**Hand-over after the visit to a glider dealer**

The customer sells parts to builders of model gliders. He needs a wing servo with a mounting frame that is glued into the wing and moves an aileron or flap by a pushrod. Today his buyers glue the servo itself in, and cut the wing open when it fails.

- Quantity: 1,500 sets a year.
- Room: a pocket 50 x 43 mm and 14 mm deep, reached only through its open top. The output shaft lies parallel to the skin; the arm may stand out through the top.
- Mass: 28 g at most, complete.
- Exchange: the servo comes out with one small screwdriver, and the glued joint stays untouched.
- Supply: 6 V from the receiver, with the usual pulse signal and three-way plug at 2.54 mm pitch.
- Torque: at least 0.25 N m stalled. Everything that carries the load must bear 0.32 N m.
- Lasting pull: 5 N on the pushrod at its longest stroke.
- Speed: 60 degrees in 0.1 s or less, unloaded.
- Travel: at least 50 degrees each way, with 25 mm of pushrod stroke and shorter strokes to choose from. Pushrods end in 1.2 mm pins.
- Play at the arm, motor held: 0.5 degrees at most, because of flutter.
- A jammed surface must not burn the servo out.
- Surroundings: -10 to 45 °C, dew and damp storage, no rain.
- The servo must also suit ordinary micro mounts and arms: body section 23 x 12 mm, 2 mm tab holes 28 mm apart, 15-tooth spline of 3.9 mm with an M2 thread.
- Cost: 60 euros a set to make, and no more than 15,000 euros for tooling.

The designer's answer:

## What the pushrod does to the servo

The worst load is 0.32 N m. With the arm upright, a hole 17.5 mm from the shaft takes 18 N and one at 12.5 mm takes 26 N. At 55 degrees, where commands end, the pushrod's lever shrinks to 0.57 of that, so the inner hole takes 0.32 / (0.0125 cos 55°) = 45 N, which governs the bearings and the mount. The lasting 5 N at 17.5 mm is 0.088 N m.

A stroke of 25 mm within ±50 degrees needs a radius of 25 / (2 sin 50°) = 16.3 mm. I take 17.5 mm for the outer hole and add holes at 12.5 and 15 mm. A hole at 10 mm would take 56 N at 55 degrees and put 56 x 10.6 / 5.2 = 114 N on the upper bearing, 130 N with the last mesh's 16 N, above the static rating of about 115 N usual for its size.

## Flat in the wing, held from above

| Choice | Taken | Rejected | Why it loses |
|---|---|---|---|
| Holding the servo | Clamps driven from above | Screws through the tabs | With the shaft parallel to the skin, so are the tab holes; no screwdriver reaches them from the open top |
| Gear train | Four meshes on two pins | Three meshes | About 5.9 : 1 each; at module 0.3 and 9 teeth the wheel is 16 mm across, in a 12 mm case |
| Case | Milled aluminium | Die-cast | Allowing 8,000 euros a die, three dies cost 24,000, over the tooling limit |
| Wheel for the motor's fine pinion | Moulded acetal | Hobbed steel | Our finest hob is module 0.3; this mesh is 0.15 |

The servo lies flat, 12 mm high, in a frame of 44 x 38 x 12 mm. It drops into the window and slides 0.9 mm toward the arm. A round peg enters one tab's hole and a tongue enters the other's slot. Two pegs would fight each other as the nylon swells; the tongue can slide along its slot.

At 45 N of pull, the peg takes that force along the servo and 0.32 / 0.0289 = 11 N across it, 46 N together. Over its 3.0 mm² that is 15 MPa.

Each clamp has a 20 degree wedge between a screw boss and the tab. A draw of 0.8 mm closes 0.8 tan 20° = 0.29 mm of slack.

## Choosing the ratio

A coreless motor 10 mm across fits the 12 mm case. It gives 2.1 mN m stalled at 6 V and 1.4 A, and runs at 31,000 rpm. I expect the gears to pass 0.79 of the torque and the bridge 0.95. Then 0.25 N m needs at least 159 : 1, and 0.1 s for 60 degrees allows 310 : 1 at most. I take 203 : 1, where the stalled torque just reaches the 0.32 N m that everything must bear.

| Mesh | Module | Teeth | Root stress, form factor 3 (losses counted in the last mesh only) |
|---|---|---|---|
| Motor to first | 0.15 | 10 : 55 | 2.8 N / (1.3 x 0.15) x 3 = 43 MPa |
| First to second | 0.3 | 8 : 27 | 9.6 N / (0.9 x 0.3) x 3 = 107 MPa |
| Second to third | 0.3 | 9 : 26 | 28.9 N / (1.1 x 0.3) x 3 = 263 MPa |
| Third to output | 0.3 | 9 : 34 | 62.7 N / (2.15 x 0.3) x 3 = 292 MPa |

The first and third gears share the centre pin; the second stands on a pin above the motor. The last mesh alone bends the 1.19 mm centre pin to about 700 MPa (66.8 N, 7.5 mm between supports), so the pins are hardened bearing steel.

## An output without lost motion

Wheel, shaft and spline are one piece. It runs in two 4 x 7 x 2 bearings, one in the gear cover and one inside the wheel on a hollow post. The potentiometer's shaft rises through the post into a nylon driver that is tight on both sides, so the sensor reads the output itself. A lug on the wheel meets the cover at ±70 degrees; commands end at ±55, a limit that the firmware has to hold.

## Making 1,500 sets

| Pieces | Material | Process and what it asks |
|---|---|---|
| Frame, two clamps, arm, sensor driver | PA6 | Moulded; draft on the frame, clamps and arm, and the frame's bosses cored from below |
| First wheel | Acetal | Moulded; keyed on its pinion's teeth |
| Gear cover, middle case, bottom cover | Aluminium 6061-T6, the middle case anodised black | Milled from both ends; pockets with round corners |
| Three pinions, second and third wheels | 42CrMo4 | Turned and hobbed; pinions and third wheel hardened; wheels pressed on turned-down teeth |
| Output wheel | 16MnCr5 | Turned, milled, hobbed, case-hardened, ground; round spline grooves for an end mill |
| Control board | FR4 | Etched and reflowed, four layers |
| Insulating film | PET | Die-cut |

Six small moulds at an allowance of 2,000 euros each take 12,000 of the 15,000 euros for tooling, before the film's die and the fixtures. Milling also places the bores within 0.02 mm, which the 0.15 module mesh needs.

Motor, potentiometer, bearings, pins, screws, washers, thermal pad and the lead with its grommet and plug are bought.

## Board and lead

The board lies in the bottom cover, soldered straight to the motor's terminals and the potentiometer's legs, so no wires are needed between them. A pad leads the bridge's heat into the cover. Three cores leave through a moulded-on grommet, whose inner flange takes a pull to the cover's wall. No wire crosses the moving joint.

## Building it and changing it

1. Press the wheels on their pinions, the driver into the output wheel and the pins into the middle case.
2. Bond motor and potentiometer in from below.
3. Stack first gear, second gear, lower bearing, output wheel, third gear and upper bearing. Grease, then fit the gear cover.
4. Solder the board and trim neutral. Close the bottom cover with four M1.6 x 22 screws, which hold 3.8 mm of thread in the gear cover.
5. Screw on the arm, set the servo in the frame and drive the clamp screws.

To change a servo, the builder unhooks the pushrod, takes out two screws and both clamps, slides the servo back and lifts it.

## Check against the brief

| Target | Verdict |
|---|---|
| Pocket 50 x 43 x 14 mm | Met: 44 x 38.5 x 12 mm over the arm screw; at 55 degrees the arm reaches 22.3 mm from the middle, of 25 |
| 28 g | To be weighed; estimate 24 g |
| Exchange | Met: two screws from above, glue untouched |
| 6 V, signal and plug | Plug met by the bought lead; board and pulse reading to be tested, once the firmware is written |
| 0.25 N m stalled | Met by calculation: 2.1 mN m x 203 x 0.79 x 0.95 = 0.32 N m |
| Bear 0.32 N m | To be tested: the arm's nylon spline at about 29 MPa and the frame's peg at 15 MPa. With the inner hole at 55 degrees the upper bearing takes 45 x 10.6 / 5.2 = 92 N from the pushrod, plus 16 N at most from the last mesh. These 108 N lie only 6% under the usual rating of about 115 N, so the maker's figure for this bearing must still be checked before release, and the firmware, still to be written, must end commands at ±55 degrees |
| 5 N lasting | To be tested: about 0.38 A, so 0.6 W of heat in the motor |
| 0.1 s for 60 degrees | Met: 0.07 s at 850 degrees/s, plus under 0.02 s to run the rotor up |
| ±50 degrees, 25 mm stroke | Met: ±55 degrees; 26.8 mm at ±50, and 23.0 or 19.2 mm from the inner holes |
| 1.2 mm pins | To be tested: the holes are the pin's own size and may need easing |
| 0.5 degrees of play | To be tested: tooth thinning gives 0.28; with pins and bearings I estimate 0.45; the tolerances' limits must still be summed, and the fits tightened if they pass 0.5 |
| Jammed surface | To be tested: the motor bears a stall for about 4 s and there is no fuse. The firmware, still to be written, is to cut the drive to a third after 1 s of standing still under full drive; that leaves about 0.47 A and 0.9 W of heat in the motor |
| Damp, -10 to 45 °C | To be tested: stepped joints and a grommet, no seals; if dew gets in, the joints need sealing and the board a coating |
| Micro mounts and arms | Body, holes and thread met; other makers' arms to be tried on the round grooves. Their holes nearer the shaft than 12.5 mm must stay unused, or the upper bearing may be overloaded at the ends of travel. Ordinary arms have such holes, so the customer must be asked; if he needs them, the upper bearing must be stronger |
| 60 euros a set, 15,000 for tooling | Not costed: quotes must settle both before release; the milled case and small moulds serve the tooling limit |

Weak spots, all still open:

- The acetal wheel carries 43 MPa at stall, little margin when warm; its strength in the motor's heat must be worked out, and the wheel widened if it falls short.
- The stop lug meets the aluminium over only 0.7 mm², about 110 MPa at full torque; a hard landing brings more. That blow must be worked out and the contact enlarged to suit.
- The second gear's pin sits in 1.6 mm of metal, with 0.34 mm of wall beside it; if a trial press splits it, the pin must be bonded in a looser hole.
- Epoxy grips nylon poorly, so four countersunk holes key the frame; their hold at 45 N is to be tested.
- If a clamp loosens, peg and tongue let the servo rock by 0.16 degrees, 0.61 with the estimated 0.45 and so over the limit; the clamp screws still need a lock.

design.py (build123d, millimetres) builds the pieces and their assembly, and ends with product, the parts list, where each made piece names the folder of its shop programs. Its other words: bodies: what moves as one, the first standing still; joins: how the copies of a body hold; joints: a tree, each at 0 in the pose drawn; couples: gears, screws, belts and cables; cables: drawn only; order: each copy with the way it comes from, and how far; show: about six seconds of the product at work; stands: false if it is held, hung or bolted down; mounted: what a wall, door or bench holds; yearly: how many are made in a year; spec: the ratings, loads, sizes and flows of such a product; drives: what moves each axis; tools: tool points with their payload; tolerances: datums, sizes and fits that matter, by piece. Part 1 of 2:

FILE: design.py
"""Digital metal-geared wing servo, 23 x 12 x 26, in its gluing frame."""

import math
from typing import NamedTuple

from build123d import *


ON_BASE = (Align.CENTER, Align.CENTER, Align.MIN)
HANGING = (Align.CENTER, Align.CENTER, Align.MAX)

# ---- Case. X runs along its length toward the motor, Z along the shaft from the bottom cover's outer face.
CASE_L, CASE_T, CASE_H, CASE_R = 23, 12, 26, 0.7
LOWER_SEAM, UPPER_SEAM = 8, 18.8
NOSE_D, NOSE_TOP = 9, 27.2
TAB_Z, TAB_T, TAB_SPAN = 19.8, 1, 31.6
TAB_PITCH, TAB_HOLE, TAB_SLOT = 28, 2, 1.2  # micro servo mounting pattern
SCREW_INSET, RELIEF_DEPTH = 1.3, 0.6
CASE_SCREW_D, CASE_SCREW_PITCH, CASE_SCREW_L = 1.6, 0.35, 22
CASE_HEAD_D, CASE_HEAD_H = 2.4, 0.5
CASE_SCREW_HOLE, CASE_TAP_DEPTH, CASE_DRILL_DEPTH = 1.7, 4.5, 5.3
CORNERS = [(i * (CASE_L / 2 - SCREW_INSET), j * (CASE_T / 2 - SCREW_INSET)) for i, j in ((1, 1), (-1, 1), (-1, -1), (1, -1))]
ROOM_L, ROOM_W, LIP_PLAY = 21.8, 10.6, 0.06  # the room in the bottom cover
GEAR_ROOM_L, GEAR_ROOM_W, SPIGOT_PLAY = 22, 10.8, 0.04
FLOOR, LEDGE_Z, LEDGE_W = 0.6, 1.8, 0.7  # the ledge, 0.1 under the board's rim, keeps its parts off the floor
DECK, LIP_Z, LIP_FROM, LIP_TO = 19.3, 7.4, -8.6, 0  # spigots of the middle case
SEAT_Z, PASSAGE_W = 14.8, 5  # motor and potentiometer stop here; a passage joins their seats
WELL_Z, WELL_D = 15.4, 8.65  # well of the first wheel
STUMP_D, STUMP_TOP = 3, 17  # it rises into the first wheel and holds the centre pin
HOOD_Z, HOOD_D = 17.3, 3  # room of the motor pinion, whose mouth centres the motor by its pilot
LAND_Z, CEILING = 23.2, 24.5  # the two levels inside the gear cover
THIRD_ROOM_D, SECOND_ROOM_D, BEARING_WAY_D = 8.6, 4.4, 7.7
LEAD_IN, SMALL_LEAD_IN = 0.3, 0.15


# ---- Gear train, 20 degree involutes, greased
class Gear(NamedTuple):
    module: float
    teeth: int
    shift: float
    low: float
    high: float
    topped: float = 0  # modules taken off a pinion's tips, which leaves them a land of a quarter module
    backlash: float = 0.008

    @property
    def tip_d(self):
        return self.module * (self.teeth + 2 + 2 * (self.shift - self.topped))

    @property
    def root_d(self):
        return self.module * (self.teeth - 2.5 + 2 * self.shift)

    @property
    def collar_d(self):
        return round(self.root_d - 0.04, 1)

    @property
    def width(self):
        return self.high - self.low


PRESSURE_ANGLE = 20
# The finest hob is module 0.3. The one finer mesh has the motor's own pinion and a moulded acetal wheel
MOTOR_PINION = Gear(0.15, 10, 0.4, 15.5, 17.1)
FIRST_WHEEL = Gear(0.15, 55, -0.4, 15.65, 16.95, backlash=0.03)
FIRST_PINION = Gear(0.3, 8, 0.5, 17.05, 20.55, topped=0.1)
SECOND_WHEEL = Gear(0.3, 27, -0.5, 19.45, 20.35)
SECOND_PINION = Gear(0.3, 9, 0.45, 19.35, 24.45, topped=0.05)
THIRD_WHEEL = Gear(0.3, 26, -0.45, 23.25, 24.35)
THIRD_PINION = Gear(0.3, 9, 0.45, 20.6, 24.45, topped=0.05)
OUTPUT_WHEEL = Gear(0.3, 34, -0.45, 20.7, 22.85)
THRUST_L = 0.1  # a plain collar at each end keeps a pinion's teeth off what it runs against
# Each wheel is pressed on its pinion's turned-down teeth. The acetal one has them as its keys
FIRST_BORE, SECOND_BORE, THIRD_BORE, PLASTIC_PRESS, WHEEL_PRESS = 2.7, 2.9, 3, 0.05, 0.025
CUP_D, FIRST_WEB_D, FIRST_WEB_T, FIRST_HUB_D, FIRST_HUB_TOP, FIRST_FILLET, KEY_RELIEF = 5.8, 7.4, 1, 4.6, 18.75, 0.3, 0.2
# The pinions run with 0.01 of play on pins that are pressed into the deck. A steel wheel closes the bore under it by 0.01 at most: there and a little beyond it is relieved
PIN_D, PIN_BORE, PIN_SEAT, BORE_RELIEF, RELIEF_BEYOND, PIN_LEAD_IN = 1.19, 1.2, 1.17, 1.25, 0.3, 0.2
HOOD_PIN_Z, PIN_TOP, PIN_HOLE_TOP = 17.7, 25.5, 25.6


def centres(pinion, wheel):
    return pinion.module * (pinion.teeth + wheel.teeth) / 2


OUTPUT_X = -5.6
CENTRE_X = OUTPUT_X + centres(THIRD_PINION, OUTPUT_WHEEL)
HOOD_X = CENTRE_X + centres(SECOND_PINION, THIRD_WHEEL)
MOTOR_X = CENTRE_X + centres(MOTOR_PINION, FIRST_WHEEL)

# ---- Output gear and bearings (MR74, 4 x 7 x 2)
BEARING_BORE, BEARING_D, BEARING_W, BEARING_SPLIT = 4, 7, 2, 5.1
LOWER_BEARING_Z, UPPER_BEARING_Z, END_FLOAT = 19.5, 24.7, 0.1
JOURNAL_D = BEARING_BORE - 0.005  # both rings slide on, with 0.005 to 0.02 of play
SHOULDER_D, OUTER_SHOULDER_D, RING_RELIEF = 4.5, 6, 0.15
SKIRT_D, SKIRT_Z = 8.4, 19.6
POST_TOP, POST_BORE = 21.4, 2.2
# 15T micro servo spline of 3.9, which the upper bearing passes. Its grooves are round, from an end mill
SPLINE_TEETH, SPLINE_D, GROOVE_D, GROOVE_DEPTH = 15, 3.9, 1, 0.2
SPLINE_Z, GROOVE_Z, SPLINE_TOP = 26.8, 27.2, 30
SPLINE_GRIP = 0.04  # the arm's socket is this much smaller
# The driver is a nylon plug, tight in the output gear and tight on the potentiometer's blade, so that no motion is lost between them
DRIVER_L, DRIVER_W, DRIVER_H, DRIVER_FLOOR, DRIVER_PRESS = 3.4, 2.6, 2.15, 0.75, 0.04
SOCKET_Z = LOWER_BEARING_Z + BEARING_W + RING_RELIEF
POT_BLADE_T, POT_BLADE_TOP, POT_BLADE_GRIP = 1, 22.9, 0.05
# The stop is a lug milled from the wheel, since a pressed pin would leave 0.2 of wall under the teeth
STOP_R, STOP_W, STOP_TOP, STOP_FILLET = 4.5, 1.6, 24.25, 1.25
TRAVEL, STOP_ANGLE = 55, 70  # each way from neutral: as commanded, and to the stops
ARM_SCREW_D, ARM_SCREW_PITCH, ARM_SCREW_L, ARM_TAP_DEPTH = 2, 0.4, 4, 3.9
ARM_DRILL_DEPTH = SPLINE_TOP - SOCKET_Z - DRIVER_H  # the tap drill vents the socket, and takes the stub of the driver's gate
ARM_HEAD_D, ARM_HEAD_H = 3.5, 1.3

# ---- Motor, potentiometer, board
MOTOR_D, MOTOR_L, MOTOR_SHAFT, MOTOR_WALL = 10, 12, 0.8, 0.5
MOTOR_PILOT_D, MOTOR_PILOT_H, MOTOR_SHAFT_PLAY = HOOD_D - 0.005, 0.5, 0.01
TERMINAL_D, TERMINAL_L, TERMINAL_Y = 0.6, 1.5, 3.7
POT_D, POT_H, POT_SHAFT = 9, 4.5, 2
LEG_X, LEG_PITCH, LEG_D, LEG_L = -4.9, 1.8, 0.4, 9  # the potentiometer's legs carry the board's lead end, as the motor's terminals do the other
STUD_R, STUD_D, STUD_H, STUD_HOLE, STUD_HOLE_DEPTH = 3.4, 1.2, 0.7, 1.25, 0.9  # motor and potentiometer each go in one way only, by a stud on the face
STUDS = [(MOTOR_X + STUD_R, 0), (OUTPUT_X - STUD_R, 0)]
GLUE_GAP = 0.05
BOARD_L, BOARD_W, BOARD_T, BOARD_Z = 21.2, 10, 0.8, 2.7
LEAD_PAD_X, PAD_PITCH, LEAD_HOLE, LEG_HOLE, TERMINAL_HOLE = -6.8, 1.8, 0.7, 0.6, 0.8
FILM_L, FILM_W, FILM_T = 20.2, 9, 0.1
GAP_PAD_X, GAP_PAD_L, GAP_PAD_W, GAP_PAD_PLAY = 5.7, 4.4, 5, 0.4  # it leads the bridge's heat into the cover, through a window in the film

# ---- Lead
CORE_D, CORE_PITCH = 1.1, 1.12
NECK_W, NECK_H, NECK_SQUEEZE = 4.4, 2.2, 0.2  # the closed case squeezes the grommet's neck
ANCHOR_W, ANCHOR_H, ANCHOR_T = 5.2, 3.4, 0.8  # the grommet is moulded on the lead, and this inner flange takes a pull to the cover's wall
COLLAR_W, COLLAR_H, COLLAR_L = 5.6, 3.4, 1.3
SLEEVE_W, SLEEVE_H, SLEEVE_L = 4.4, 2.2, 3.5
BAY_W, BAY_R = 6.4, 1.1  # flat end of the room, behind the grommet
LEAD_Z = LOWER_SEAM - NECK_H / 2
PLUG_L, PLUG_W, PLUG_H, PLUG_PITCH = 14, 7.9, 2.6, 2.54  # JR servo plug

# ---- Arm. Z from the hub's face, the blade along X.
ARM_Z, HUB_D, HUB_H, BLADE_T = 27.4, 7.2, 2.8, 1.8
TIP_R, ARM_HOLES, ARM_HOLE_D = 2.4, (12.5, 15, 17.5), 1.2  # pushrod holes; one further in would overload the upper bearing
ARM_WEB, ARM_RECESS_D, ARM_SCREW_HOLE = 1.2, 4.4, 2.2
LUG_TURN = -90  # from the blade to the output gear's stop lug

# ---- Frame. X along its long side, Y toward the arm, Z up from the gluing face.
FRAME_L, FRAME_W, FRAME_H, FRAME_R = 44, 38, 12, 4
RIM_T, BEVEL_T, FLANGE_T, BEVEL_W, BAR_T = 0.7, 1.3, 1.8, 2.5, 0.9
DRAFT = 0.6
WINDOW_W, WINDOW_FROM, WINDOW_TO = 23.2, -14, 15.6
KEY_HOLE_X, KEY_HOLE_YS, KEY_HOLE_D, KEY_SINK_D = 16.2, (-6.3, -13.1), 2, 3.2
TAB_FRONT = TAB_Z - CASE_H / 2
TAB_BACK = TAB_FRONT + TAB_T
WALL_IN, WALL_OUT, WALL_END = 17.7, 18.9, 0.6
BLOCK_T, BLOCK_R = 2.2, 0.9
PAD_FROM, PAD_TO = 12, 16.5  # where the tab lies on it, the block has no draft
RIB_X, RIB_T, RIB_END, RIB_H, RIB_R = 16.9, 1.7, 14.4, 10.2, 2.2
BOSS_FROM, BOSS_TO, BOSS_H, BOSS_R = -3.7, 3, 6, 2.4
# The servo drops into the window and is pushed forward onto a peg in one tab's hole and a tongue in the other's slot, along which the nylon can swell
PEG_L, PEG_PLAY = 0.9, 0.04
PEG_X, PEG_D = -TAB_PITCH / 2, TAB_HOLE - PEG_PLAY
TONGUE_X, TONGUE_W, TONGUE_H = (TAB_SPAN + TAB_PITCH) / 4, (TAB_SPAN - TAB_PITCH) / 2, TAB_SLOT - PEG_PLAY
# Each clamp then drops in from above. Its tail rests on the boss's heel, and its screw draws its wedge down between boss and tab
WEDGE, WEDGE_H, SQUEEZE = 20, 3, 0.03
HEEL_Y, TAKE_UP = -2, 0.8  # ahead of the heel the clamp stands clear of the boss: so much draw closes 0.29 of slack
HOLLOW_D, HOLLOW_H = 1.4, 3.9  # the bosses are cored from below
HOLLOWS = [(side * x, y) for side in (-1, 1) for x, y in ((13.2, -2.1), (13.2, 2.1), (17.3, 2.2))]
CLAMP_SCREW_X = 15.4
PILOT_D, PILOT_DEPTH = 1.6, 4.6  # blind, so that no epoxy reaches the screw
CLAMP_HOLE, CLAMP_SLOT = 2.3, 2.7  # the slot lets the clamp find its place against the tab
CLAMP_IN, CLAMP_OUT, CLAMP_END, CLAMP_T, CLAMP_R = 11.8, 17.4, -3.5, 1.6, 1.9
NOSE_H, NOSE_FLAT, RAMP_FROM = 4.4, 0.8, 3.6
WASHER_D, WASHER_BORE, WASHER_T = 5.5, 2.2, 0.5
CLAMP_SCREW_D, CLAMP_SCREW_PITCH, CLAMP_SCREW_L = 2, 0.8, 7
CLAMP_HEAD_D, CLAMP_HEAD_H = 3.2, 1.2


def polar(radius, angle):
    return radius * math.cos(math.radians(angle)), radius * math.sin(math.radians(angle))


def level(z):
    return Plane.XY.offset(z)


def toothed(gear):
    """The face of a spur gear, with a tooth on +X."""
    pressure = math.radians(PRESSURE_ANGLE)
    pitch_r = gear.module * gear.teeth / 2
    base_r, root_r, tip_r = pitch_r * math.cos(pressure), gear.root_d / 2, gear.tip_d / 2
    thickness = gear.module * (math.pi / 2 + 2 * gear.shift * math.tan(pressure)) - gear.backlash

    def half_angle(r):
        roll = math.acos(min(base_r / r, 1))
        return math.degrees(thickness / 2 / pitch_r + math.tan(pressure) - pressure - math.tan(roll) + roll)

    foot_r, step, arcs = max(base_r, root_r), 360 / gear.teeth, 2 if gear.teeth < 17 else 1
    first, last = (math.sqrt(r * r - base_r * base_r) for r in (foot_r, tip_r))
    radii = [root_r, *(math.hypot(base_r, first + (last - first) * k / (2 * arcs)) for k in range(2 * arcs + 1))]
    edges = []
    for middle in (k * step for k in range(gear.teeth)):
        rising, falling = ([polar(r, middle + side * half_angle(r)) for r in radii] for side in (-1, 1))
        for flank in (rising, falling):
            edges += [Edge.make_three_point_arc(*flank[2 * k + 1:2 * k + 4]) for k in range(arcs)]
            if foot_r > root_r:
                edges.append(Edge.make_line(*flank[:2]))
        edges.append(Edge.make_three_point_arc(rising[-1], polar(tip_r, middle), falling[-1]))
        edges.append(Edge.make_three_point_arc(falling[0], polar(root_r, middle + step / 2), polar(root_r, middle + step - half_angle(root_r))))
    face = Face(Wire(edges))
    return face if face.normal_at().Z > 0 else -face


GROOVE_R = SPLINE_D / 2 - GROOVE_DEPTH + GROOVE_D / 2


def grooves(under=0):
    """The grooves of the spline, with one on +X."""
    with BuildSketch(mode=Mode.PRIVATE) as outline:
        with PolarLocations(GROOVE_R - under / 2, SPLINE_TEETH):
            Circle(GROOVE_D / 2)
    return outline.sketch


def span(x0, x1, y0, y1, radius=0):
    """A rectangle between these edges."""
    with BuildSketch(mode=Mode.PRIVATE) as outline:
        with Locations(((x0 + x1) / 2, (y0 + y1) / 2)):
            Rectangle(abs(x1 - x0), abs(y1 - y0))
        if radius:
            fillet(outline.vertices(), radius)
    return outline.sketch


# ---- Outlines that the case's pieces are milled to

def tab_outline():
    with BuildSketch() as outline:
        RectangleRounded(TAB_SPAN, CASE_T, CASE_R)
        with GridLocations(TAB_PITCH, 0, 2, 1):
            Circle(TAB_HOLE / 2, mode=Mode.SUBTRACT)
        with GridLocations(TAB_SPAN, 0, 2, 1):
            Rectangle(TAB_SPAN - TAB_PITCH, TAB_SLOT, mode=Mode.SUBTRACT)
    return outline.sketch


def upper_room_outline():
    """Room for the third wheel, the second pinion, the bearing's way in and the stop lug, whose sector ends in the two stops."""
    with BuildSketch() as outline:
        with BuildLine():
            arc = CenterArc((OUTPUT_X, 0), STOP_R, 180 - STOP_ANGLE, 2 * STOP_ANGLE)
            Polyline(arc @ 1, (OUTPUT_X, 0), arc @ 0)
        make_face()
        offset(amount=STOP_W / 2)
        for x, d in ((OUTPUT_X, BEARING_WAY_D), (CENTRE_X, THIRD_ROOM_D), (HOOD_X, SECOND_ROOM_D)):
            with Locations((x, 0)):
                Circle(d / 2)
    return outline.sketch


def bottom_room_outline():
    with BuildSketch() as outline:
        SlotOverall(ROOM_L, ROOM_W)
        add(span(-ROOM_L / 2, OUTPUT_X, -BAY_W / 2, BAY_W / 2, BAY_R))
    return outline.sketch


def lip_outline():
    with BuildSketch() as outline:
        SlotOverall(ROOM_L - LIP_PLAY, ROOM_W - LIP_PLAY)
        add(span(LIP_FROM, LIP_TO, -CASE_T, CASE_T), mode=Mode.INTERSECT)
    return outline.sketch


def relief_outline():
    with BuildSketch() as outline:
        with GridLocations(CASE_L, CASE_T, 2, 2):
            RectangleRounded(4 * SCREW_INSET, 4 * SCREW_INSET, SCREW_INSET)
    return outline.sketch


# ---- Case

def make_gear_cover():
    with BuildPart() as cover:
        with BuildSketch(level(UPPER_SEAM)):
            RectangleRounded(CASE_L, CASE_T, CASE_R)
        extrude(amount=CASE_H - UPPER_SEAM)
        extrude(level(TAB_Z) * tab_outline(), amount=TAB_T)
        with Locations((OUTPUT_X, 0, CASE_H)):
            Cylinder(NOSE_D / 2, NOSE_TOP - CASE_H, align=ON_BASE)
        chamfer(cover.edges().group_by(Axis.Z)[-1], LEAD_IN)
        with BuildSketch(level(UPPER_SEAM)):
            SlotOverall(GEAR_ROOM_L, GEAR_ROOM_W)
        extrude(amount=LAND_Z - UPPER_SEAM, mode=Mode.SUBTRACT)
        extrude(level(LAND_Z) * upper_room_outline(), amount=CEILING - LAND_Z, dir=(0, 0, 1), mode=Mode.SUBTRACT)
        for x, d, top, size in (
            (OUTPUT_X, BEARING_D, UPPER_BEARING_Z + BEARING_W + END_FLOAT, LEAD_IN),
            (CENTRE_X, PIN_BORE, PIN_HOLE_TOP, PIN_LEAD_IN),
            (HOOD_X, PIN_BORE, PIN_HOLE_TOP, PIN_LEAD_IN),
        ):
            with Locations((x, 0, CEILING)):
                Cylinder(d / 2, top - CEILING, align=ON_BASE, mode=Mode.SUBTRACT)
                Cone(d / 2 + size, d / 2, size, align=ON_BASE, mode=Mode.SUBTRACT)
        with Locations((OUTPUT_X, 0, NOSE_TOP)):
            Hole(OUTER_SHOULDER_D / 2)
        with Locations(level(UPPER_SEAM)), Locations(*CORNERS):
            Cylinder(CASE_SCREW_D / 2, CASE_TAP_DEPTH, align=ON_BASE, mode=Mode.SUBTRACT)
            Cylinder((CASE_SCREW_D - CASE_SCREW_PITCH) / 2, CASE_DRILL_DEPTH, align=ON_BASE, mode=Mode.SUBTRACT)
    return cover.part


def make_middle_case():
    with BuildPart() as case:
        with BuildSketch(level(LOWER_SEAM)):
            RectangleRounded(CASE_L, CASE_T, CASE_R)
        extrude(amount=UPPER_SEAM - LOWER_SEAM)
        with BuildSketch(level(UPPER_SEAM)):
            SlotOverall(GEAR_ROOM_L - SPIGOT_PLAY, GEAR_ROOM_W - SPIGOT_PLAY)
        extrude(amount=DECK - UPPER_SEAM)
        chamfer(case.edges().group_by(Axis.Z)[-1], SMALL_LEAD_IN)
        extrude(level(LIP_Z) * lip_outline(), amount=LOWER_SEAM - LIP_Z, dir=(0, 0, 1))
        with Locations((OUTPUT_X, 0, DECK)):
            Cylinder(SHOULDER_D / 2, LOWER_BEARING_Z - DECK, align=ON_BASE)
            Cylinder(JOURNAL_D / 2, POST_TOP - DECK, align=ON_BASE)
        chamfer(case.edges().group_by(Axis.Z)[-1], LEAD_IN)
        extrude(level(LIP_Z) * span(OUTPUT_X, MOTOR_X, -PASSAGE_W / 2, PASSAGE_W / 2), amount=SEAT_Z - LIP_Z, mode=Mode.SUBTRACT)
        with BuildSketch(level(WELL_Z)), Locations((CENTRE_X, 0)):
            Circle(WELL_D / 2)
            Circle(STUMP_D / 2, mode=Mode.SUBTRACT)
        extrude(amount=STUMP_TOP - WELL_Z, mode=Mode.SUBTRACT)
        for x, d, low, high in (
            (OUTPUT_X, POT_D + GLUE_GAP, LIP_Z, SEAT_Z),
            (OUTPUT_X, POST_BORE, SEAT_Z, POST_TOP),
            (MOTOR_X, MOTOR_D + GLUE_GAP, LIP_Z, SEAT_Z),
            (MOTOR_X, HOOD_D, SEAT_Z, HOOD_Z),
            (CENTRE_X, WELL_D, STUMP_TOP, LOWER_BEARING_Z),
            (CENTRE_X, PIN_SEAT, SEAT_Z, STUMP_TOP),
            (HOOD_X, PIN_SEAT, HOOD_PIN_Z, DECK),
            *((x, STUD_HOLE, SEAT_Z, SEAT_Z + STUD_HOLE_DEPTH) for x, _ in STUDS),
        ):
            with Locations((x, 0, low)):
                Cylinder(d / 2, high - low, align=ON_BASE, mode=Mode.SUBTRACT)
        for x, d, z in ((OUTPUT_X, POT_D + GLUE_GAP, LIP_Z), (MOTOR_X, MOTOR_D + GLUE_GAP, LOWER_SEAM)):
            with Locations((x, 0, z)):
                Cone(d / 2 + LEAD_IN, d / 2, LEAD_IN, align=ON_BASE, mode=Mode.SUBTRACT)
        with Locations((CENTRE_X, 0, STUMP_TOP), (HOOD_X, 0, DECK)):
            Cone(PIN_SEAT / 2, PIN_SEAT / 2 + SMALL_LEAD_IN, SMALL_LEAD_IN, align=HANGING, mode=Mode.SUBTRACT)
        with Locations(level(UPPER_SEAM)), Locations(*CORNERS):
            Hole(CASE_SCREW_HOLE / 2)
    return case.part


def make_bottom_cover():
    with BuildPart() as cover:
        with BuildSketch():
            RectangleRounded(CASE_L, CASE_T, CASE_R)
        extrude(amount=LOWER_SEAM)
        extrude(level(LEDGE_Z) * bottom_room_outline(), amount=LOWER_SEAM - LEDGE_Z, dir=(0, 0, 1), mode=Mode.SUBTRACT)
        with BuildSketch(level(FLOOR)):
            SlotOverall(ROOM_L - 2 * LEDGE_W, ROOM_W - 2 * LEDGE_W)
        extrude(amount=LEDGE_Z - FLOOR, mode=Mode.SUBTRACT)
        with Locations((-CASE_L / 2, 0, LOWER_SEAM)):
            Box(2 * (CASE_L - ROOM_L), NECK_W, NECK_H, align=HANGING, mode=Mode.SUBTRACT)
        extrude(relief_outline(), amount=RELIEF_DEPTH, dir=(0, 0, 1), mode=Mode.SUBTRACT)
        with Locations(level(LOWER_SEAM)), Locations(*CORNERS):
            Hole(CASE_SCREW_HOLE / 2)
    return cover.part


# ---- Gears. Each stands on its lower face.

FIRST_SEAT = 0, FIRST_HUB_TOP - FIRST_PINION.low  # from where to where a pinion's teeth are turned down for its wheel
SECOND_SEAT = 0, SECOND_WHEEL.high - SECOND_PINION.low
THIRD_SEAT = THIRD_WHEEL.low - THIRD_PINION.low, THIRD_PINION.width
CUP_H = FIRST_PINION.low + THRUST_L - FIRST_WHEEL.low


def make_wheel(gear, bore):
    with BuildPart() as wheel:
        extrude(toothed(gear), amount=gear.width)
        Hole(bore / 2)
    return wheel.part


def make_pinion(gear, seat, seat_d, relieved=True):
    low, high = seat
    with BuildPart() as pinion:
        extrude(toothed(gear), amount=gear.width)
        for d, z, length in ((seat_d, low, high - low), (gear.collar_d, 0, THRUST_L), (gear.collar_d, gear.width - THRUST_L, THRUST_L)):
            with BuildSketch(level(z)):
                Circle(gear.tip_d)
                Circle(d / 2, mode=Mode.SUBTRACT)
            extrude(amount=length, mode=Mode.SUBTRACT)
        Hole(PIN_BORE / 2)
        if relieved:
            with Locations(level(low - RELIEF_BEYOND)):
                Cylinder(BORE_RELIEF / 2, high - low + 2 * RELIEF_BEYOND, align=ON_BASE, mode=Mode.SUBTRACT)
        mouth = PIN_BORE / 2 + SMALL_LEAD_IN
        Cone(mouth, PIN_BORE / 2, SMALL_LEAD_IN, align=ON_BASE, mode=Mode.SUBTRACT)
    return pinion.part


def make_first_wheel():
    """A cup: its teeth hang down round the stump, and its hub is keyed on the pinion's teeth."""
    height = FIRST_HUB_TOP - FIRST_WHEEL.low
    with BuildPart() as wheel:
        extrude(toothed(FIRST_WHEEL), amount=FIRST_WHEEL.width)
        Cylinder(FIRST_WEB_D / 2, CUP_H + FIRST_WEB_T, align=ON_BASE)
        Cylinder(FIRST_HUB_D / 2, height, align=ON_BASE)
        Cylinder(CUP_D / 2, CUP_H, align=ON_BASE, mode=Mode.SUBTRACT)
        rounds = wheel.edges().filter_by(GeomType.CIRCLE)
        fillet([rounds.filter_by_position(Axis.Z, z - 0.01, z + 0.01).sort_by(SortBy.RADIUS)[0] for z in (CUP_H, CUP_H + FIRST_WEB_T)], FIRST_FILLET)
        with BuildSketch():
            add(toothed(FIRST_PINION._replace(backlash=PLASTIC_PRESS)))
            Circle(FIRST_BORE / 2, mode=Mode.INTERSECT)
            Circle((FIRST_PINION.root_d + KEY_RELIEF) / 2)
        extrude(amount=height, mode=Mode.SUBTRACT)
        with Locations(level(height)):
            Cone(FIRST_BORE / 2 - LEAD_IN, FIRST_BORE / 2 + 0.1, LEAD_IN + 0.1, align=HANGING, mode=Mode.SUBTRACT)
    return wheel.part


def make_second_wheel():
    return make_wheel(SECOND_WHEEL, SECOND_BORE)


def make_third_wheel():
    return make_wheel(THIRD_WHEEL, THIRD_BORE)


def make_first_pinion():
    return make_pinion(FIRST_PINION, FIRST_SEAT, FIRST_BORE + PLASTIC_PRESS, relieved=False)


def make_second_pinion():
    return make_pinion(SECOND_PINION, SECOND_SEAT, SECOND_BORE + WHEEL_PRESS)


def make_third_pinion():
    return make_pinion(THIRD_PINION, THIRD_SEAT, THIRD_BORE + WHEEL_PRESS)


def make_output_wheel():
    """Wheel, shaft and spline in one. Heights as in the case, the stop lug on +X. The lower bearing and the driver lie inside it."""
    with BuildPart() as wheel:
        extrude(level(OUTPUT_WHEEL.low) * toothed(OUTPUT_WHEEL), amount=OUTPUT_WHEEL.width)
        with BuildSketch(level(OUTPUT_WHEEL.high)) as lug:
            add(span(0, 2 * STOP_R, -STOP_W / 2, STOP_W / 2))
            Circle(STOP_R, mode=Mode.INTERSECT)
            Circle(SHOULDER_D / 2)
            fillet(lug.vertices().filter_by_position(Axis.X, 0, SHOULDER_D / 2), STOP_FILLET)
        extrude(amount=STOP_TOP - OUTPUT_WHEEL.high)
        for d, low, high in ((SKIRT_D, SKIRT_Z, OUTPUT_WHEEL.low), (SHOULDER_D, STOP_TOP, UPPER_BEARING_Z), (JOURNAL_D, UPPER_BEARING_Z, SPLINE_Z), (SPLINE_D, SPLINE_Z, SPLINE_TOP)):
            with Locations(level(low)):
                Cylinder(d / 2, high - low, align=ON_BASE)
        chamfer(wheel.edges().group_by(Axis.Z)[-1], LEAD_IN)
        extrude(level(GROOVE_Z) * grooves(), amount=SPLINE_TOP - GROOVE_Z, dir=(0, 0, 1), mode=Mode.SUBTRACT)
        with Locations(level(LOWER_BEARING_Z)):
            Cylinder(BEARING_D / 2, BEARING_W, align=ON_BASE, mode=Mode.SUBTRACT)
            Cylinder(OUTER_SHOULDER_D / 2, BEARING_W + RING_RELIEF, align=ON_BASE, mode=Mode.SUBTRACT)
        with Locations(level(SKIRT_Z)):
            Cone(BEARING_D / 2 + LEAD_IN, BEARING_D / 2, LEAD_IN, align=ON_BASE, mode=Mode.SUBTRACT)
        with BuildSketch(level(SOCKET_Z)):
            SlotOverall(DRIVER_L, DRIVER_W)
        extrude(amount=DRIVER_H, mode=Mode.SUBTRACT)
        with Locations(level(SPLINE_TOP)):
            Hole(ARM_SCREW_D / 2, ARM_TAP_DEPTH)
            Hole((ARM_SCREW_D - ARM_SCREW_PITCH) / 2, ARM_DRILL_DEPTH)
    return wheel.part


# ---- Mouldings

SOCKET_H = SPLINE_TOP - ARM_Z


def pot_blade(under=0):
    """The section of the potentiometer's blade, with its flats along X."""
    with BuildSketch(mode=Mode.PRIVATE) as outline:
        Circle(POT_SHAFT / 2)
        Rectangle(2 * POT_SHAFT, POT_BLADE_T - under, mode=Mode.INTERSECT)
    return outline.sketch


def make_sensor_driver():
    """It stands on its open end."""
    with BuildPart() as driver:
        with BuildSketch():
            SlotOverall(DRIVER_L + DRIVER_PRESS, DRIVER_W + DRIVER_PRESS)
        extrude(amount=DRIVER_H)
        chamfer(driver.edges().group_by(Axis.Z)[-1], LEAD_IN)
        extrude(pot_blade(POT_BLADE_GRIP), amount=DRIVER_H - DRIVER_FLOOR, dir=(0, 0, 1), mode=Mode.SUBTRACT)
        chamfer(driver.faces().sort_by(Axis.Z)[0].inner_wires()[0].edges(), SMALL_LEAD_IN)
    return driver.part


def make_arm():
    with BuildPart() as arm:
        Cone(HUB_D / 2 - HUB_H * math.tan(math.radians(1)), HUB_D / 2, HUB_H, align=ON_BASE)
        lean = math.degrees(math.acos((HUB_D / 2 - TIP_R) / ARM_HOLES[-1]))
        root, tip = polar(HUB_D / 2, lean), Vector(polar(TIP_R, lean)) + (ARM_HOLES[-1], 0)
        with BuildSketch(level(HUB_H)):
            with BuildLine():
                ThreePointArc(root, (-HUB_D / 2, 0), (root[0], -root[1]))
                Line((root[0], -root[1]), (tip.X, -tip.Y))
                ThreePointArc((tip.X, -tip.Y), (ARM_HOLES[-1] + TIP_R, 0), tip)
                Line(tip, root)
            make_face()
        extrude(amount=BLADE_T, taper=1)
        fillet(arm.edges().group_by(Axis.Z)[-1], 0.3)
        with BuildSketch():
            Circle((SPLINE_D - SPLINE_GRIP) / 2)
            add(grooves(SPLINE_GRIP), rotation=LUG_TURN, mode=Mode.SUBTRACT)
        extrude(amount=SOCKET_H, mode=Mode.SUBTRACT)
        Cone(SPLINE_D / 2 + 0.1, SPLINE_D / 2 - LEAD_IN, LEAD_IN + 0.1, align=ON_BASE, mode=Mode.SUBTRACT)
        with Locations(level(HUB_H + BLADE_T)):
            CounterBoreHole(ARM_SCREW_HOLE / 2, ARM_RECESS_D / 2, HUB_H + BLADE_T - SOCKET_H - ARM_WEB)
            with Locations(*[(x, 0) for x in ARM_HOLES]):
                Hole(ARM_HOLE_D / 2)
    return arm.part


def side_view(points):
    """A prism across the whole frame, through these (y, z) points."""
    with BuildPart(mode=Mode.PRIVATE) as prism:
        with BuildSketch(Plane.YZ):
            with BuildLine():
                Polyline(*points, close=True)
            make_face()
        extrude(amount=FRAME_L, both=True)
    return prism.part


def wedge_y(z):
    return BOSS_TO + (BOSS_H - z) * math.tan(math.radians(WEDGE))


def make_seat():
    """One side of the frame: block behind the tab, its rib, the sloping side wall and the screw boss."""
    inner, back = WINDOW_W / 2, TAB_BACK + BLOCK_T
    rib_in, rib_out = RIB_X - RIB_T / 2, RIB_X + RIB_T / 2
    with BuildPart() as seat:
        with BuildSketch() as plan:
            Polygon((inner, TAB_BACK), (WALL_IN, TAB_BACK), (WALL_IN, WALL_END), (WALL_OUT, WALL_END), (WALL_OUT, back),
                    (rib_out, back), (rib_out, RIB_END), (rib_in, RIB_END), (rib_in, back), (inner, back), align=None)
            corners = plan.vertices().filter_by_position(Axis.Y, back - 0.1, back + 0.1).sort_by(Axis.X)
            fillet(corners[:2], BLOCK_R)
            fillet(corners[2:], 0.5)
        extrude(amount=FRAME_H, taper=DRAFT)
        add(side_view([(WALL_END, BOSS_H), (TAB_BACK, FRAME_H), (WALL_END, FRAME_H)]), mode=Mode.SUBTRACT)
        add(side_view([(back, FRAME_H), (RIB_END, RIB_H), (RIB_END, FRAME_H)]), mode=Mode.SUBTRACT)
        fillet(seat.edges().filter_by(Axis.X).filter_by_position(Axis.Z, BOSS_H, FRAME_H).sort_by(Axis.Y)[-1], RIB_R)
        extrude(span(PAD_FROM, PAD_TO, TAB_BACK, TAB_BACK + BLOCK_T / 2), amount=FRAME_H)
        with BuildPart():
            with BuildSketch() as plan:
                add(span(inner, WALL_OUT, BOSS_FROM, wedge_y(0)))
                fillet(plan.vertices().group_by(Axis.Y)[0].sort_by(Axis.X)[-1], BOSS_R)
            extrude(amount=BOSS_H, taper=DRAFT)
            add(side_view([(wedge_y(0), 0), (wedge_y(0), BOSS_H), (BOSS_TO, BOSS_H)]), mode=Mode.SUBTRACT)
            extrude(level(BOSS_H - TAKE_UP) * span(0, WALL_IN, HEEL_Y, TAB_BACK), amount=TAKE_UP, mode=Mode.SUBTRACT)
    return seat.part


def make_pegs():
    """The round peg at the lead's end and the tongue at the motor's."""
    with BuildPart(mode=Mode.PRIVATE) as pegs:
        with BuildSketch(Plane.XZ):
            with Locations((PEG_X, 0)):
                Circle(PEG_D / 2)
            with Locations((TONGUE_X, 0)):
                Rectangle(TONGUE_W, TONGUE_H)
        extrude(amount=PEG_L)
        chamfer(pegs.edges().group_by(Axis.Y)[0], SMALL_LEAD_IN)
    return pegs.part


def make_frame():
    seat, pegs = make_seat(), make_pegs()
    with BuildPart() as frame:
        with BuildSketch():
            RectangleRounded(FRAME_L, FRAME_W, FRAME_R)
        extrude(amount=RIM_T)
        with BuildSketch(level(RIM_T)):
            RectangleRounded(FRAME_L, FRAME_W, FRAME_R)
        with BuildSketch(level(BEVEL_T)) as platform:
            RectangleRounded(FRAME_L - 2 * BEVEL_W, FRAME_W - 2 * BEVEL_W, FRAME_R - 1)
        loft()
        extrude(platform.sketch, amount=FLANGE_T - BEVEL_T, taper=40)
        with BuildSketch():
            add(span(-WINDOW_W / 2, WINDOW_W / 2, WINDOW_FROM, WINDOW_TO))
            add(span(-WALL_IN, WALL_IN, wedge_y(0), TAB_BACK))
        extrude(amount=FLANGE_T, taper=-DRAFT, mode=Mode.SUBTRACT)
        extrude(level(BAR_T) * span(-WINDOW_W / 2, WINDOW_W / 2, TAB_BACK, FRAME_W), amount=FLANGE_T, taper=-30, mode=Mode.SUBTRACT)
        add([seat, seat.mirror(Plane.YZ)])
        with Locations((0, TAB_BACK, CASE_T / 2)):
            add(pegs)
        with Locations(*[(side * KEY_HOLE_X, y, FLANGE_T) for side in (-1, 1) for y in KEY_HOLE_YS]):
            CounterSinkHole(KEY_HOLE_D / 2, KEY_SINK_D / 2, counter_sink_angle=90)
        with Locations(*HOLLOWS):
            Cylinder(HOLLOW_D / 2, HOLLOW_H, align=ON_BASE, mode=Mode.SUBTRACT)
        with Locations(level(BOSS_H - TAKE_UP)), GridLocations(2 * CLAMP_SCREW_X, 0, 2, 1):
            CounterSinkHole(PILOT_D / 2, CLAMP_HOLE / 2, depth=PILOT_DEPTH, counter_sink_angle=60)
    return frame.part


def make_right_clamp():
    """Z = 0 lies on the boss's heel. The nose is a wedge that presses the tab against the block, round its peg."""
    front = TAB_FRONT + SQUEEZE
    with BuildPart() as clamp:
        with BuildSketch() as plan:
            add(span(CLAMP_IN, CLAMP_OUT, CLAMP_END, front))
            fillet(plan.vertices().group_by(Axis.Y)[0], CLAMP_R)
        extrude(amount=NOSE_H, taper=DRAFT)
        add(side_view([(CLAMP_END, CLAMP_T), (RAMP_FROM, CLAMP_T), (front - NOSE_FLAT, NOSE_H), (CLAMP_END, NOSE_H)]), mode=Mode.SUBTRACT)
        with BuildSketch(Plane.YZ.offset(CLAMP_IN)):
            Polygon((BOSS_TO, 0), (wedge_y(BOSS_H - WEDGE_H), -WEDGE_H), (front, -WEDGE_H), (front, 0), align=None)
        extrude(amount=CLAMP_OUT - CLAMP_IN)
        chamfer(clamp.edges().group_by(Axis.Z)[0].sort_by(Axis.Y)[-1], LEAD_IN)
        with BuildSketch(), Locations((CLAMP_SCREW_X, 0)):
            SlotOverall(CLAMP_SLOT, CLAMP_HOLE, rotation=90)
        extrude(amount=CLAMP_T, mode=Mode.SUBTRACT)
    return clamp.part


def make_left_clamp():
    right = make_right_clamp()
    with BuildPart() as clamp:
        add(mirror(right, Plane.YZ, mode=Mode.PRIVATE))
    return clamp.part


# ---- Board and film

LEAD_PADS = [(LEAD_PAD_X, k * PAD_PITCH) for k in (1, 0, -1)]  # pulse, plus, minus
POT_PADS = [(LEG_X, k * LEG_PITCH) for k in (1, 0, -1)]  # minus, wiper, 3.3 V
MOTOR_PADS = [(MOTOR_X, k * TERMINAL_Y) for k in (1, -1)]


def make_board():
    """Its parts face the bottom cover."""
    with BuildPart() as board:
        with BuildSketch():
            SlotOverall(BOARD_L, BOARD_W)
            for pads, d in ((LEAD_PADS, LEAD_HOLE), (POT_PADS, LEG_HOLE), (MOTOR_PADS, TERMINAL_HOLE)):
                with Locations(*pads):
                    Circle(d / 2, mode=Mode.SUBTRACT)
        extrude(amount=BOARD_T)
    return board.part


def make_film():
    with BuildPart() as film:
        with BuildSketch():
            SlotOverall(FILM_L, FILM_W)
            with Locations((GAP_PAD_X, 0)):
                RectangleRounded(GAP_PAD_L + GAP_PAD_PLAY, GAP_PAD_W + GAP_PAD_PLAY, GAP_PAD_PLAY, mode=Mode.SUBTRACT)
        extrude(amount=FILM_T)
    return film.part


# ---- Bought parts

def make_ring(bore, outside, width):
    """A washer, or a bearing's ring."""
    with BuildPart() as ring:
        Cylinder(outside / 2, width, align=ON_BASE)
        Hole(bore / 2)
        chamfer(ring.edges().filter_by(GeomType.CIRCLE), 0.08)
    return ring.part


def make_pin(length):
    with BuildPart() as pin:
        Cylinder(PIN_D / 2, length, align=ON_BASE)
        chamfer(pin.edges().filter_by(GeomType.CIRCLE), 0.1)
    return pin.part


def make_gap_pad():
    """As squeezed between the cover's floor and the board."""
    with BuildPart() as pad:
        Box(GAP_PAD_L, GAP_PAD_W, BOARD_Z - BOARD_T - FLOOR, align=ON_BASE)
    return pad.part


def make_screw(d, length, head_d, head_h):
    """Pan head with a cross recess."""
    with BuildPart() as screw:
        Cylinder(head_d / 2, head_h, align=ON_BASE)
        fillet(screw.edges().group_by(Axis.Z)[-1], 0.6 * head_h)
        Cylinder(d / 2, length, align=HANGING)
        chamfer(screw.edges().group_by(Axis.Z)[0], 0.12 * d)
        with BuildPart(mode=Mode.SUBTRACT):
            with Locations(level(head_h)):
                Box(head_d, 0.25 * d, head_d, align=HANGING)
                Box(0.25 * d, head_d, head_d, align=HANGING)
                Cone(0.15 * d, 0.32 * head_d, 0.85 * head_h, align=HANGING, mode=Mode.INTERSECT)
    return screw.part


def make_motor_can():
    """Can, pilot, magnet, end cap and terminals; Z = 0 is the front face. They are one solid"""
    r, bore, pilot = MOTOR_D / 2, (MOTOR_SHAFT + MOTOR_SHAFT_PLAY) / 2, MOTOR_PILOT_D / 2
    with BuildPart() as can:
        with BuildSketch(Plane.XZ):
            Polygon((bore, MOTOR_PILOT_H), (bore, -8.4), (3.5, -8.4), (3.5, -1), (r - MOTOR_WALL, -1), (r - MOTOR_WALL, -10.2), (bore, -10.2),
                    (bore, -11.5), (0, -11.5), (0, -MOTOR_L), (r, -MOTOR_L), (r, -LEAD_IN), (r - LEAD_IN, 0), (pilot, 0), (pilot, MOTOR_PILOT_H), align=None)
        revolve(axis=Axis.Z)
        chamfer(can.faces().sort_by(Axis.Z)[-1].outer_wire().edges(), 0.1)
        with Locations((STUD_R, 0)):
            Cylinder(STUD_D / 2, STUD_H, align=ON_BASE)
        with Locations(level(-MOTOR_L)), GridLocations(0, 2 * TERMINAL_Y, 1, 2):
            Cylinder(TERMINAL_D / 2, TERMINAL_L, align=HANGING)
    return can.part


def make_motor_rotor():
    """Shaft and cup winding."""
    r, top = MOTOR_SHAFT / 2, MOTOR_PINION.high - SEAT_Z
    with BuildPart() as rotor:
        with BuildSketch(Plane.XZ):
            Polygon((0, top), (0, -11.45), (r, -11.45), (r, -9.8), (4.3, -9.8), (4.3, -1.4), (3.7, -1.4), (3.7, -8.8), (r, -8.8), (r, top), align=None)
        revolve(axis=Axis.Z)
    return rotor.part


def make_motor_pinion():
    """The motor comes with it, welded to the shaft's end."""
    return make_wheel(MOTOR_PINION, MOTOR_SHAFT)


def make_pot_body():
    """Z = 0 is the face that stops in the seat."""
    with BuildPart() as body:
        Cylinder(POT_D / 2, POT_H, align=HANGING)
        chamfer(body.edges().group_by(Axis.Z)[-1], LEAD_IN)
        Hole(POT_SHAFT / 2 + 0.02, POT_H - 1)
        with Locations((-STUD_R, 0)):
            Cylinder(STUD_D / 2, STUD_H, align=ON_BASE)
        with Locations(level(-POT_H)), Locations(*[(x - OUTPUT_X, y) for x, y in POT_PADS]):
            Cylinder(LEG_D / 2, LEG_L, align=HANGING)
    return body.part


def make_pot_shaft():
    shoulder = POST_TOP - SEAT_Z
    with BuildPart() as shaft:
        with Locations(level(shoulder)):
            Cylinder(POT_SHAFT / 2, shoulder + POT_H - 1.05, align=HANGING)
        extrude(level(shoulder) * pot_blade(), amount=POT_BLADE_TOP - POST_TOP, dir=(0, 0, 1))
        chamfer(shaft.edges().group_by(Axis.Z)[-1], SMALL_LEAD_IN)
    return shaft.part


def make_grommet():
    """Z = 0 is the case's outer face; the sleeve points along Z, and Y toward the cover's floor."""
    wall = (CASE_L - ROOM_L) / 2
    with BuildPart() as grommet:
        with BuildSketch():
            RectangleRounded(COLLAR_W, COLLAR_H, 0.9)
        extrude(amount=COLLAR_L)
        fillet(grommet.edges().group_by(Axis.Z)[-1], 0.3)
        with BuildSketch(level(COLLAR_L)):
            RectangleRounded(SLEEVE_W + 0.3, SLEEVE_H + 0.3, 0.5)
        with BuildSketch(level(SLEEVE_L)):
            RectangleRounded(SLEEVE_W, SLEEVE_H, 0.5)
        loft()
        Box(NECK_W, NECK_H + NECK_SQUEEZE, wall, align=HANGING)
        with Locations((0, (ANCHOR_H - NECK_H) / 2, -wall)):
            Box(ANCHOR_W, ANCHOR_H, ANCHOR_T, align=HANGING)
        fillet(grommet.edges().filter_by(Axis.Y).filter_by(lambda edge: abs(edge.center().X) > NECK_W / 2 + 0.3 and edge.center().Z < 0), 0.3)
        with BuildSketch():
            SlotCenterToCenter(2 * CORE_PITCH, CORE_D + 0.04)
        extrude(amount=SLEEVE_L, both=True, mode=Mode.SUBTRACT)
    return grommet.part


def make_plug():
    """The lead enters at X = 0; two bevelled edges key it."""
    with BuildPart() as plug:
        Box(PLUG_L, PLUG_W, PLUG_H, align=(Align.MIN, Align.CENTER, Align.MIN))
        chamfer(plug.edges().filter_by(Axis.X).group_by(Axis.Z)[-1], 0.5)
        with Locations((PLUG_L, 0, PLUG_H / 2)), GridLocations(0, PLUG_PITCH, 1, 3):
            Box(12, 0.9, 0.9, mode=Mode.SUBTRACT)
        with Locations((PLUG_L / 2, 0, PLUG_H)), GridLocations(0, PLUG_PITCH, 1, 3):
            Box(3, 1.5, 0.8, mode=Mode.SUBTRACT)
    return plug.part


# ---- Places

FRAME = Rot(0, 0, 90)
SERVO = FRAME * Location(Plane(origin=(0, -CASE_H / 2, CASE_T / 2), x_dir=(1, 0, 0), z_dir=(0, 1, 0)))
NEUTRAL, LEAN = -90, -2
THIRD_TURN = -LEAN * OUTPUT_WHEEL.teeth / THIRD_PINION.teeth
SECOND_TURN = -THIRD_TURN * THIRD_WHEEL.teeth / SECOND_PINION.teeth
FIRST_TURN = -SECOND_TURN * SECOND_WHEEL.teeth / FIRST_PINION.teeth
MOTOR_TURN = -FIRST_TURN * FIRST_WHEEL.teeth / MOTOR_PINION.teeth
CLAMP_SCREWS = [FRAME * Pos(side * CLAMP_SCREW_X, 0, BOSS_H + CLAMP_T) for side in (-1, 1)]
PLUG = FRAME * Pos(-62, -27.5, 0) * Rot(0, 0, 215)  # the lead is some 180 long


def on_axis(x, z, turn=0):
    return SERVO * Pos(x, 0, z) * Rot(0, 0, turn)


def meshing(x, gear, turn):
    """At neutral a gap faces the tooth of the gear on its -X side."""
    return on_axis(x, gear.low, 180 - 180 / gear.teeth + turn)


OUTPUT = on_axis(OUTPUT_X, 0, NEUTRAL + LEAN)
OUTPUT_GEAR = OUTPUT * Rot(0, 0, LUG_TURN)


def point(place, *xyz):
    return [round(v, 3) for v in (place * Pos(*xyz)).position]


def way(place, *xyz):
    return [round(v, 3) for v in (place * Pos(*xyz)).position - place.position]

if __name__ == "__main__":
    inner_ring, outer_ring = make_ring(BEARING_BORE, BEARING_SPLIT - 0.1, BEARING_W), make_ring(BEARING_SPLIT, BEARING_D, BEARING_W)
    case_screw = make_screw(CASE_SCREW_D, CASE_SCREW_L, CASE_HEAD_D, CASE_HEAD_H)
    clamp_screw = make_screw(CLAMP_SCREW_D, CLAMP_SCREW_L, CLAMP_HEAD_D, CLAMP_HEAD_H)
    washer = make_ring(WASHER_BORE, WASHER_D, WASHER_T)
    assembly = Compound(children=[
        FRAME * make_frame(),  # Frame-1
        FRAME * Pos(0, 0, BOSS_H) * make_left_clamp(),  # Left clamp-1
        FRAME * Pos(0, 0, BOSS_H) * make_right_clamp(),  # Right clamp-1
        *[place * washer for place in CLAMP_SCREWS],  # Clamp washer
        *[place * Pos(0, 0, WASHER_T) * clamp_screw for place in CLAMP_SCREWS],  # Clamp screw
        SERVO * make_gear_cover(),  # Gear cover-1
        SERVO * make_middle_case(),  # Middle case-1
        SERVO * make_bottom_cover(),  # Bottom cover-1
        *[SERVO * Pos(x, y, RELIEF_DEPTH) * Rot(180, 0, 45) * case_screw for x, y in CORNERS],  # Case screw
        on_axis(MOTOR_X, SEAT_Z) * make_motor_can(),  # Motor can-1
        on_axis(MOTOR_X, SEAT_Z) * make_motor_rotor(),  # Motor rotor-1
        meshing(MOTOR_X, MOTOR_PINION, MOTOR_TURN) * make_motor_pinion(),  # Motor pinion-1
        on_axis(CENTRE_X, SEAT_Z) * make_pin(PIN_TOP - SEAT_Z),  # Centre pin-1
        on_axis(HOOD_X, HOOD_PIN_Z) * make_pin(PIN_TOP - HOOD_PIN_Z),  # Hood pin-1
        on_axis(CENTRE_X, FIRST_WHEEL.low, FIRST_TURN) * make_first_wheel(),  # First wheel-1
        on_axis(CENTRE_X, FIRST_PINION.low, FIRST_TURN) * make_first_pinion(),  # First pinion-1
        meshing(HOOD_X, SECOND_WHEEL, SECOND_TURN) * make_second_wheel(),  # Second wheel-1
        meshing(HOOD_X, SECOND_PINION, SECOND_TURN) * make_second_pinion(),  # Second pinion-1
        on_axis(CENTRE_X, THIRD_WHEEL.low, THIRD_TURN) * make_third_wheel(),  # Third wheel-1
        on_axis(CENTRE_X, THIRD_PINION.low, THIRD_TURN) * make_third_pinion(),  # Third pinion-1
        OUTPUT_GEAR * make_output_wheel(),  # Output wheel-1
        OUTPUT_GEAR * Pos(0, 0, SOCKET_Z) * make_sensor_driver(),  # Sensor driver-1
        *[on_axis(OUTPUT_X, z) * inner_ring for z in (LOWER_BEARING_Z, UPPER_BEARING_Z)],  # Bearing inner ring
        *[on_axis(OUTPUT_X, z) * outer_ring for z in (LOWER_BEARING_Z, UPPER_BEARING_Z)],  # Bearing outer ring
        OUTPUT * Pos(0, 0, ARM_Z) * make_arm(),  # Arm-1
        OUTPUT * Pos(0, 0, SPLINE_TOP + ARM_WEB) * make_screw(ARM_SCREW_D, ARM_SCREW_L, ARM_HEAD_D, ARM_HEAD_H),  # Arm screw-1
        on_axis(OUTPUT_X, SEAT_Z) * make_pot_body(),  # Potentiometer-1
        OUTPUT_GEAR * Pos(0, 0, SEAT_Z) * make_pot_shaft(),  # Potentiometer shaft-1
        SERVO * Pos(0, 0, BOARD_Z) * Rot(180, 0, 0) * make_board(),  # Control board-1
        SERVO * Pos(0, 0, FLOOR) * make_film(),  # Insulating film-1
        SERVO * Pos(GAP_PAD_X, 0, FLOOR) * make_gap_pad(),  # Thermal pad-1
        SERVO * Location(Plane(origin=(-CASE_L / 2, 0, LEAD_Z), x_dir=(0, 1, 0), z_dir=(-1, 0, 0))) * make_grommet(),  # Grommet-1
        PLUG * make_plug(),  # Plug-1
    ])

UP, SHAFT, BACK = [0, 0, 1], way(SERVO, 0, 0, 1), way(SERVO, 0, 0, -1)


def made(folder, material, finish):
    return {"folder": folder, "material": material, "finish": finish}


def bought(name, material, finish, grams, **more):
    return {"bought": name, "material": material, "finish": finish, "grams": grams, **more}


def shank(d, pitch, length):
    return [{"male": True, "d": d, "pitch": pitch, "from": [0, 0, 0], "to": [0, 0, -length]}]


def hinge(name, x, z, **more):
    return {"name": name, "type": "hinge", "on": "case", "moves": name, "at": point(SERVO, x, 0, z), "axis": SHAFT, **more}


def mesh(follows, drive, pinion, wheel, between):
    return {"follows": follows, "drive": drive, "ratio": -wheel.teeth / pinion.teeth, "between": between}


def put(*copies, way_in=SHAFT, travel=15):
    return {"put": list(copies), "from": way_in, "travel": travel}


def fit(x, z, d, size, position=None):
    return {"at": [x, 0, z], "d": d, "size": size} | ({"position": position} if position else {})


def face_at(x, y, z):
    return {"at": [x, y, z], "place": 0.02}


def pinion_fits(gear, seat):
    running = gear.width - 1 if seat[0] == 0 else 1
    return {"features": [fit(0, running, PIN_BORE, "H7"), face_at(gear.collar_d / 2 - 0.1, 0, gear.width)]}


def core(k, colour):
    """One core of the lead, from its pad through the grommet to the plug. It stands on edge, and lies flat at the plug."""
    y, rise = -k * CORE_PITCH, k * CORE_PITCH
    stations = [
        (SERVO, (LEAD_PAD_X, -k * PAD_PITCH, BOARD_Z), (0, 0, 1)),
        (SERVO, (LEAD_PAD_X - (LEAD_Z - BOARD_Z) + 0.4, y, LEAD_Z), (-1, 0, 0)),
        (SERVO, (-CASE_L / 2 - SLEEVE_L, y, LEAD_Z), (-1, 0, 0)),
        (FRAME, (-22.8, -7.4, 5.6 + rise), (-1, -0.27, -0.1)),
        (FRAME, (-32.5, -10, 4.2 + rise), (-1, -0.37, -0.17)),
        (FRAME, (-47.5, -17.6, 2.2 + rise), (-1, -0.62, -0.08)),
        (PLUG, (0, k * PLUG_PITCH, PLUG_H / 2), (1, 0, 0)),
    ]
    return {"d": CORE_D, "finish": f"{colour} plastic", "through": [["case", point(place, *at), way(place, *along)] for place, at, along in stations]}


NYLON, SILVER = "#dcdcda plastic", "aluminium"
MOTOR = "coreless DC motor 10 x 12, 6 V, 31000 rpm, stall 2.1 mN m at 1.4 A, suppressed by a built-in capacitor, with its steel pinion of 10 teeth, module 0.15"
POT = "servo potentiometer 5 kohm, 9 mm, 220 degrees, flatted 2 mm shaft, long board pins"
BEARING = "open ball bearing MR74, 4 x 7 x 2"
GEAR_STEEL, OUTPUT_STEEL = "alloy steel 42CrMo4", "case-hardening steel 16MnCr5"

product = {
    "name": "Wing servo in its mounting frame",
    "yearly": 1500,
    "pieces": {
        "Frame": made("frame", "PA6", NYLON),
        "Left clamp": made("left_clamp", "PA6", NYLON),
        "Right clamp": made("right_clamp", "PA6", NYLON),
        "Arm": made("arm", "PA6", NYLON),
        "Gear cover": made("gear_cover", "aluminium 6061-T6", SILVER),
        "Middle case": made("middle_case", "aluminium 6061-T6", "#161616 anodised"),
        "Bottom cover": made("bottom_cover", "aluminium 6061-T6", SILVER),
        "First wheel": made("first_wheel", "acetal (POM)", "#f2f2ee plastic"),
        "Second wheel": made("second_wheel", GEAR_STEEL, "steel"),
        "Third wheel": made("third_wheel", GEAR_STEEL, "steel"),
        "First pinion": made("first_pinion", GEAR_STEEL, "steel"),
        "Second pinion": made("second_pinion", GEAR_STEEL, "steel"),
        "Third pinion": made("third_pinion", GEAR_STEEL, "steel"),
        "Output wheel": made("output_wheel", OUTPUT_STEEL, "steel") | {
            "threads": [{"male": False, "d": ARM_SCREW_D, "pitch": ARM_SCREW_PITCH, "from": [0, 0, SPLINE_TOP], "to": [0, 0, SPLINE_TOP - ARM_TAP_DEPTH]}]},
        "Sensor driver": made("sensor_driver", "PA6", NYLON),
        "Control board": made("control_board", "FR4", "green plastic"),
        "Insulating film": made("insulating_film", "PET", "clear"),
        "Motor can": bought(MOTOR, "steel", "nickel", 3.8),
        "Motor rotor": bought(MOTOR, "copper", "copper", 0.7),
        "Motor pinion": bought(MOTOR, "steel", "steel", 0.02),
        "Potentiometer": bought(POT, "PBT-GF30", "black plastic", 0.5),
        "Potentiometer shaft": bought(POT, "stainless steel 303", "steel", 0.27),
        "Bearing inner ring": bought(BEARING, "bearing steel 100Cr6", "steel", 0.09),
        "Bearing outer ring": bought(BEARING, "bearing steel 100Cr6", "steel", 0.14),
        "Centre pin": bought("hardened and ground dowel pin 1.19 x 10.7", "bearing steel 100Cr6", "steel", 0.09),
        "Hood pin": bought("hardened and ground dowel pin 1.19 x 7.8", "bearing steel 100Cr6", "steel", 0.07),
        "Thermal pad": bought("soft thermal gap pad, 3 W/mK, 1.5 thick, self-adhesive", "silicone", "grey rubber", 0.09),
        "Case screw": bought("miniature pan head screw M1.6 x 22, cross recess PH0, thread lock", "steel", "nickel", 0.3, threads=shank(CASE_SCREW_D, CASE_SCREW_PITCH, CASE_SCREW_L)),
        "Arm screw": bought("pan head screw JIS B1111 M2 x 4, cross recess PH1, thread lock", "steel", "nickel", 0.16, threads=shank(ARM_SCREW_D, ARM_SCREW_PITCH, ARM_SCREW_L)),
        "Clamp screw": bought("thread-forming pan head screw 2 x 7, cross recess PH0", "steel", "nickel", 0.2, threads=shank(CLAMP_SCREW_D, -CLAMP_SCREW_PITCH, CLAMP_SCREW_L)),
        "Clamp washer": bought("washer 2.2 x 5.5 x 0.5", "steel", "nickel", 0.07),
        "Grommet": bought("strain relief grommet, moulded on the flat servo lead", "TPE", "black rubber", 0.06),
        "Plug": bought("JR servo plug, 3 pins at 2.54 mm, 3 A, crimped on its 26 AWG lead", "PA6", "black plastic", 0.9),
    },
    "bodies": {
        "case": ["Frame-1"],
        "output": ["Output wheel-1", "Sensor driver-1", "Arm-1", "Arm screw-1", "Potentiometer shaft-1", "Bearing outer ring-1", "Bearing inner ring-2"],
        "third gear": ["Third pinion-1", "Third wheel-1"],
        "second gear": ["Second pinion-1", "Second wheel-1"],
        "first gear": ["First pinion-1", "First wheel-1"],
        "rotor": ["Motor rotor-1", "Motor pinion-1"],
    },
    "joins": [
        ["Centre pin-1", "Middle case-1", "press"],
        ["Hood pin-1", "Middle case-1", "press"],
        ["First wheel-1", "First pinion-1", "press"],
        ["Second wheel-1", "Second pinion-1", "press"],
        ["Third wheel-1", "Third pinion-1", "press"],
        ["Sensor driver-1", "Output wheel-1", "press"],
        ["Potentiometer shaft-1", "Sensor driver-1", "press"],
        ["Motor can-1", "Middle case-1", "glue"],
        ["Potentiometer-1", "Middle case-1", "glue"],
        ["Control board-1", "Motor can-1", "solder"],
        ["Control board-1", "Potentiometer-1", "solder"],
        ["Insulating film-1", "Bottom cover-1", "glue"],
        ["Thermal pad-1", "Bottom cover-1", "glue"],
    ],
    "joints": [
        hinge("output", OUTPUT_X, UPPER_BEARING_Z, range=[-TRAVEL - LEAN, TRAVEL - LEAN]),
        hinge("third gear", CENTRE_X, THIRD_WHEEL.low),
        hinge("second gear", HOOD_X, SECOND_WHEEL.high),
        hinge("first gear", CENTRE_X, FIRST_WHEEL.high),
        hinge("rotor", MOTOR_X, SEAT_Z),
    ],
    "couples": [
        mesh("third gear", "output", THIRD_PINION, OUTPUT_WHEEL, ["Third pinion-1", "Output wheel-1"]),
        mesh("second gear", "third gear", SECOND_PINION, THIRD_WHEEL, ["Second pinion-1", "Third wheel-1"]),
        mesh("first gear", "second gear", FIRST_PINION, SECOND_WHEEL, ["First pinion-1", "Second wheel-1"]),
        mesh("rotor", "first gear", MOTOR_PINION, FIRST_WHEEL, ["Motor pinion-1", "First wheel-1"]),
    ],
    # The train is 203 : 1. Four meshes and two pins pass 0.79 of the motor's 2.1 mN m, the bridge 0.95; unloaded, 60 degrees take 0.07 s.
    "drives": [{"joint": "output", "by": ["Motor can-1", "Motor rotor-1"], "rated": 0.1, "peak": 0.31, "speed": 850}],
    "tools": [{"on": "Arm-1", "at": point(OUTPUT, ARM_HOLES[-1], 0, ARM_Z + HUB_H + BLADE_T / 2), "payload_kg": 0.6}],
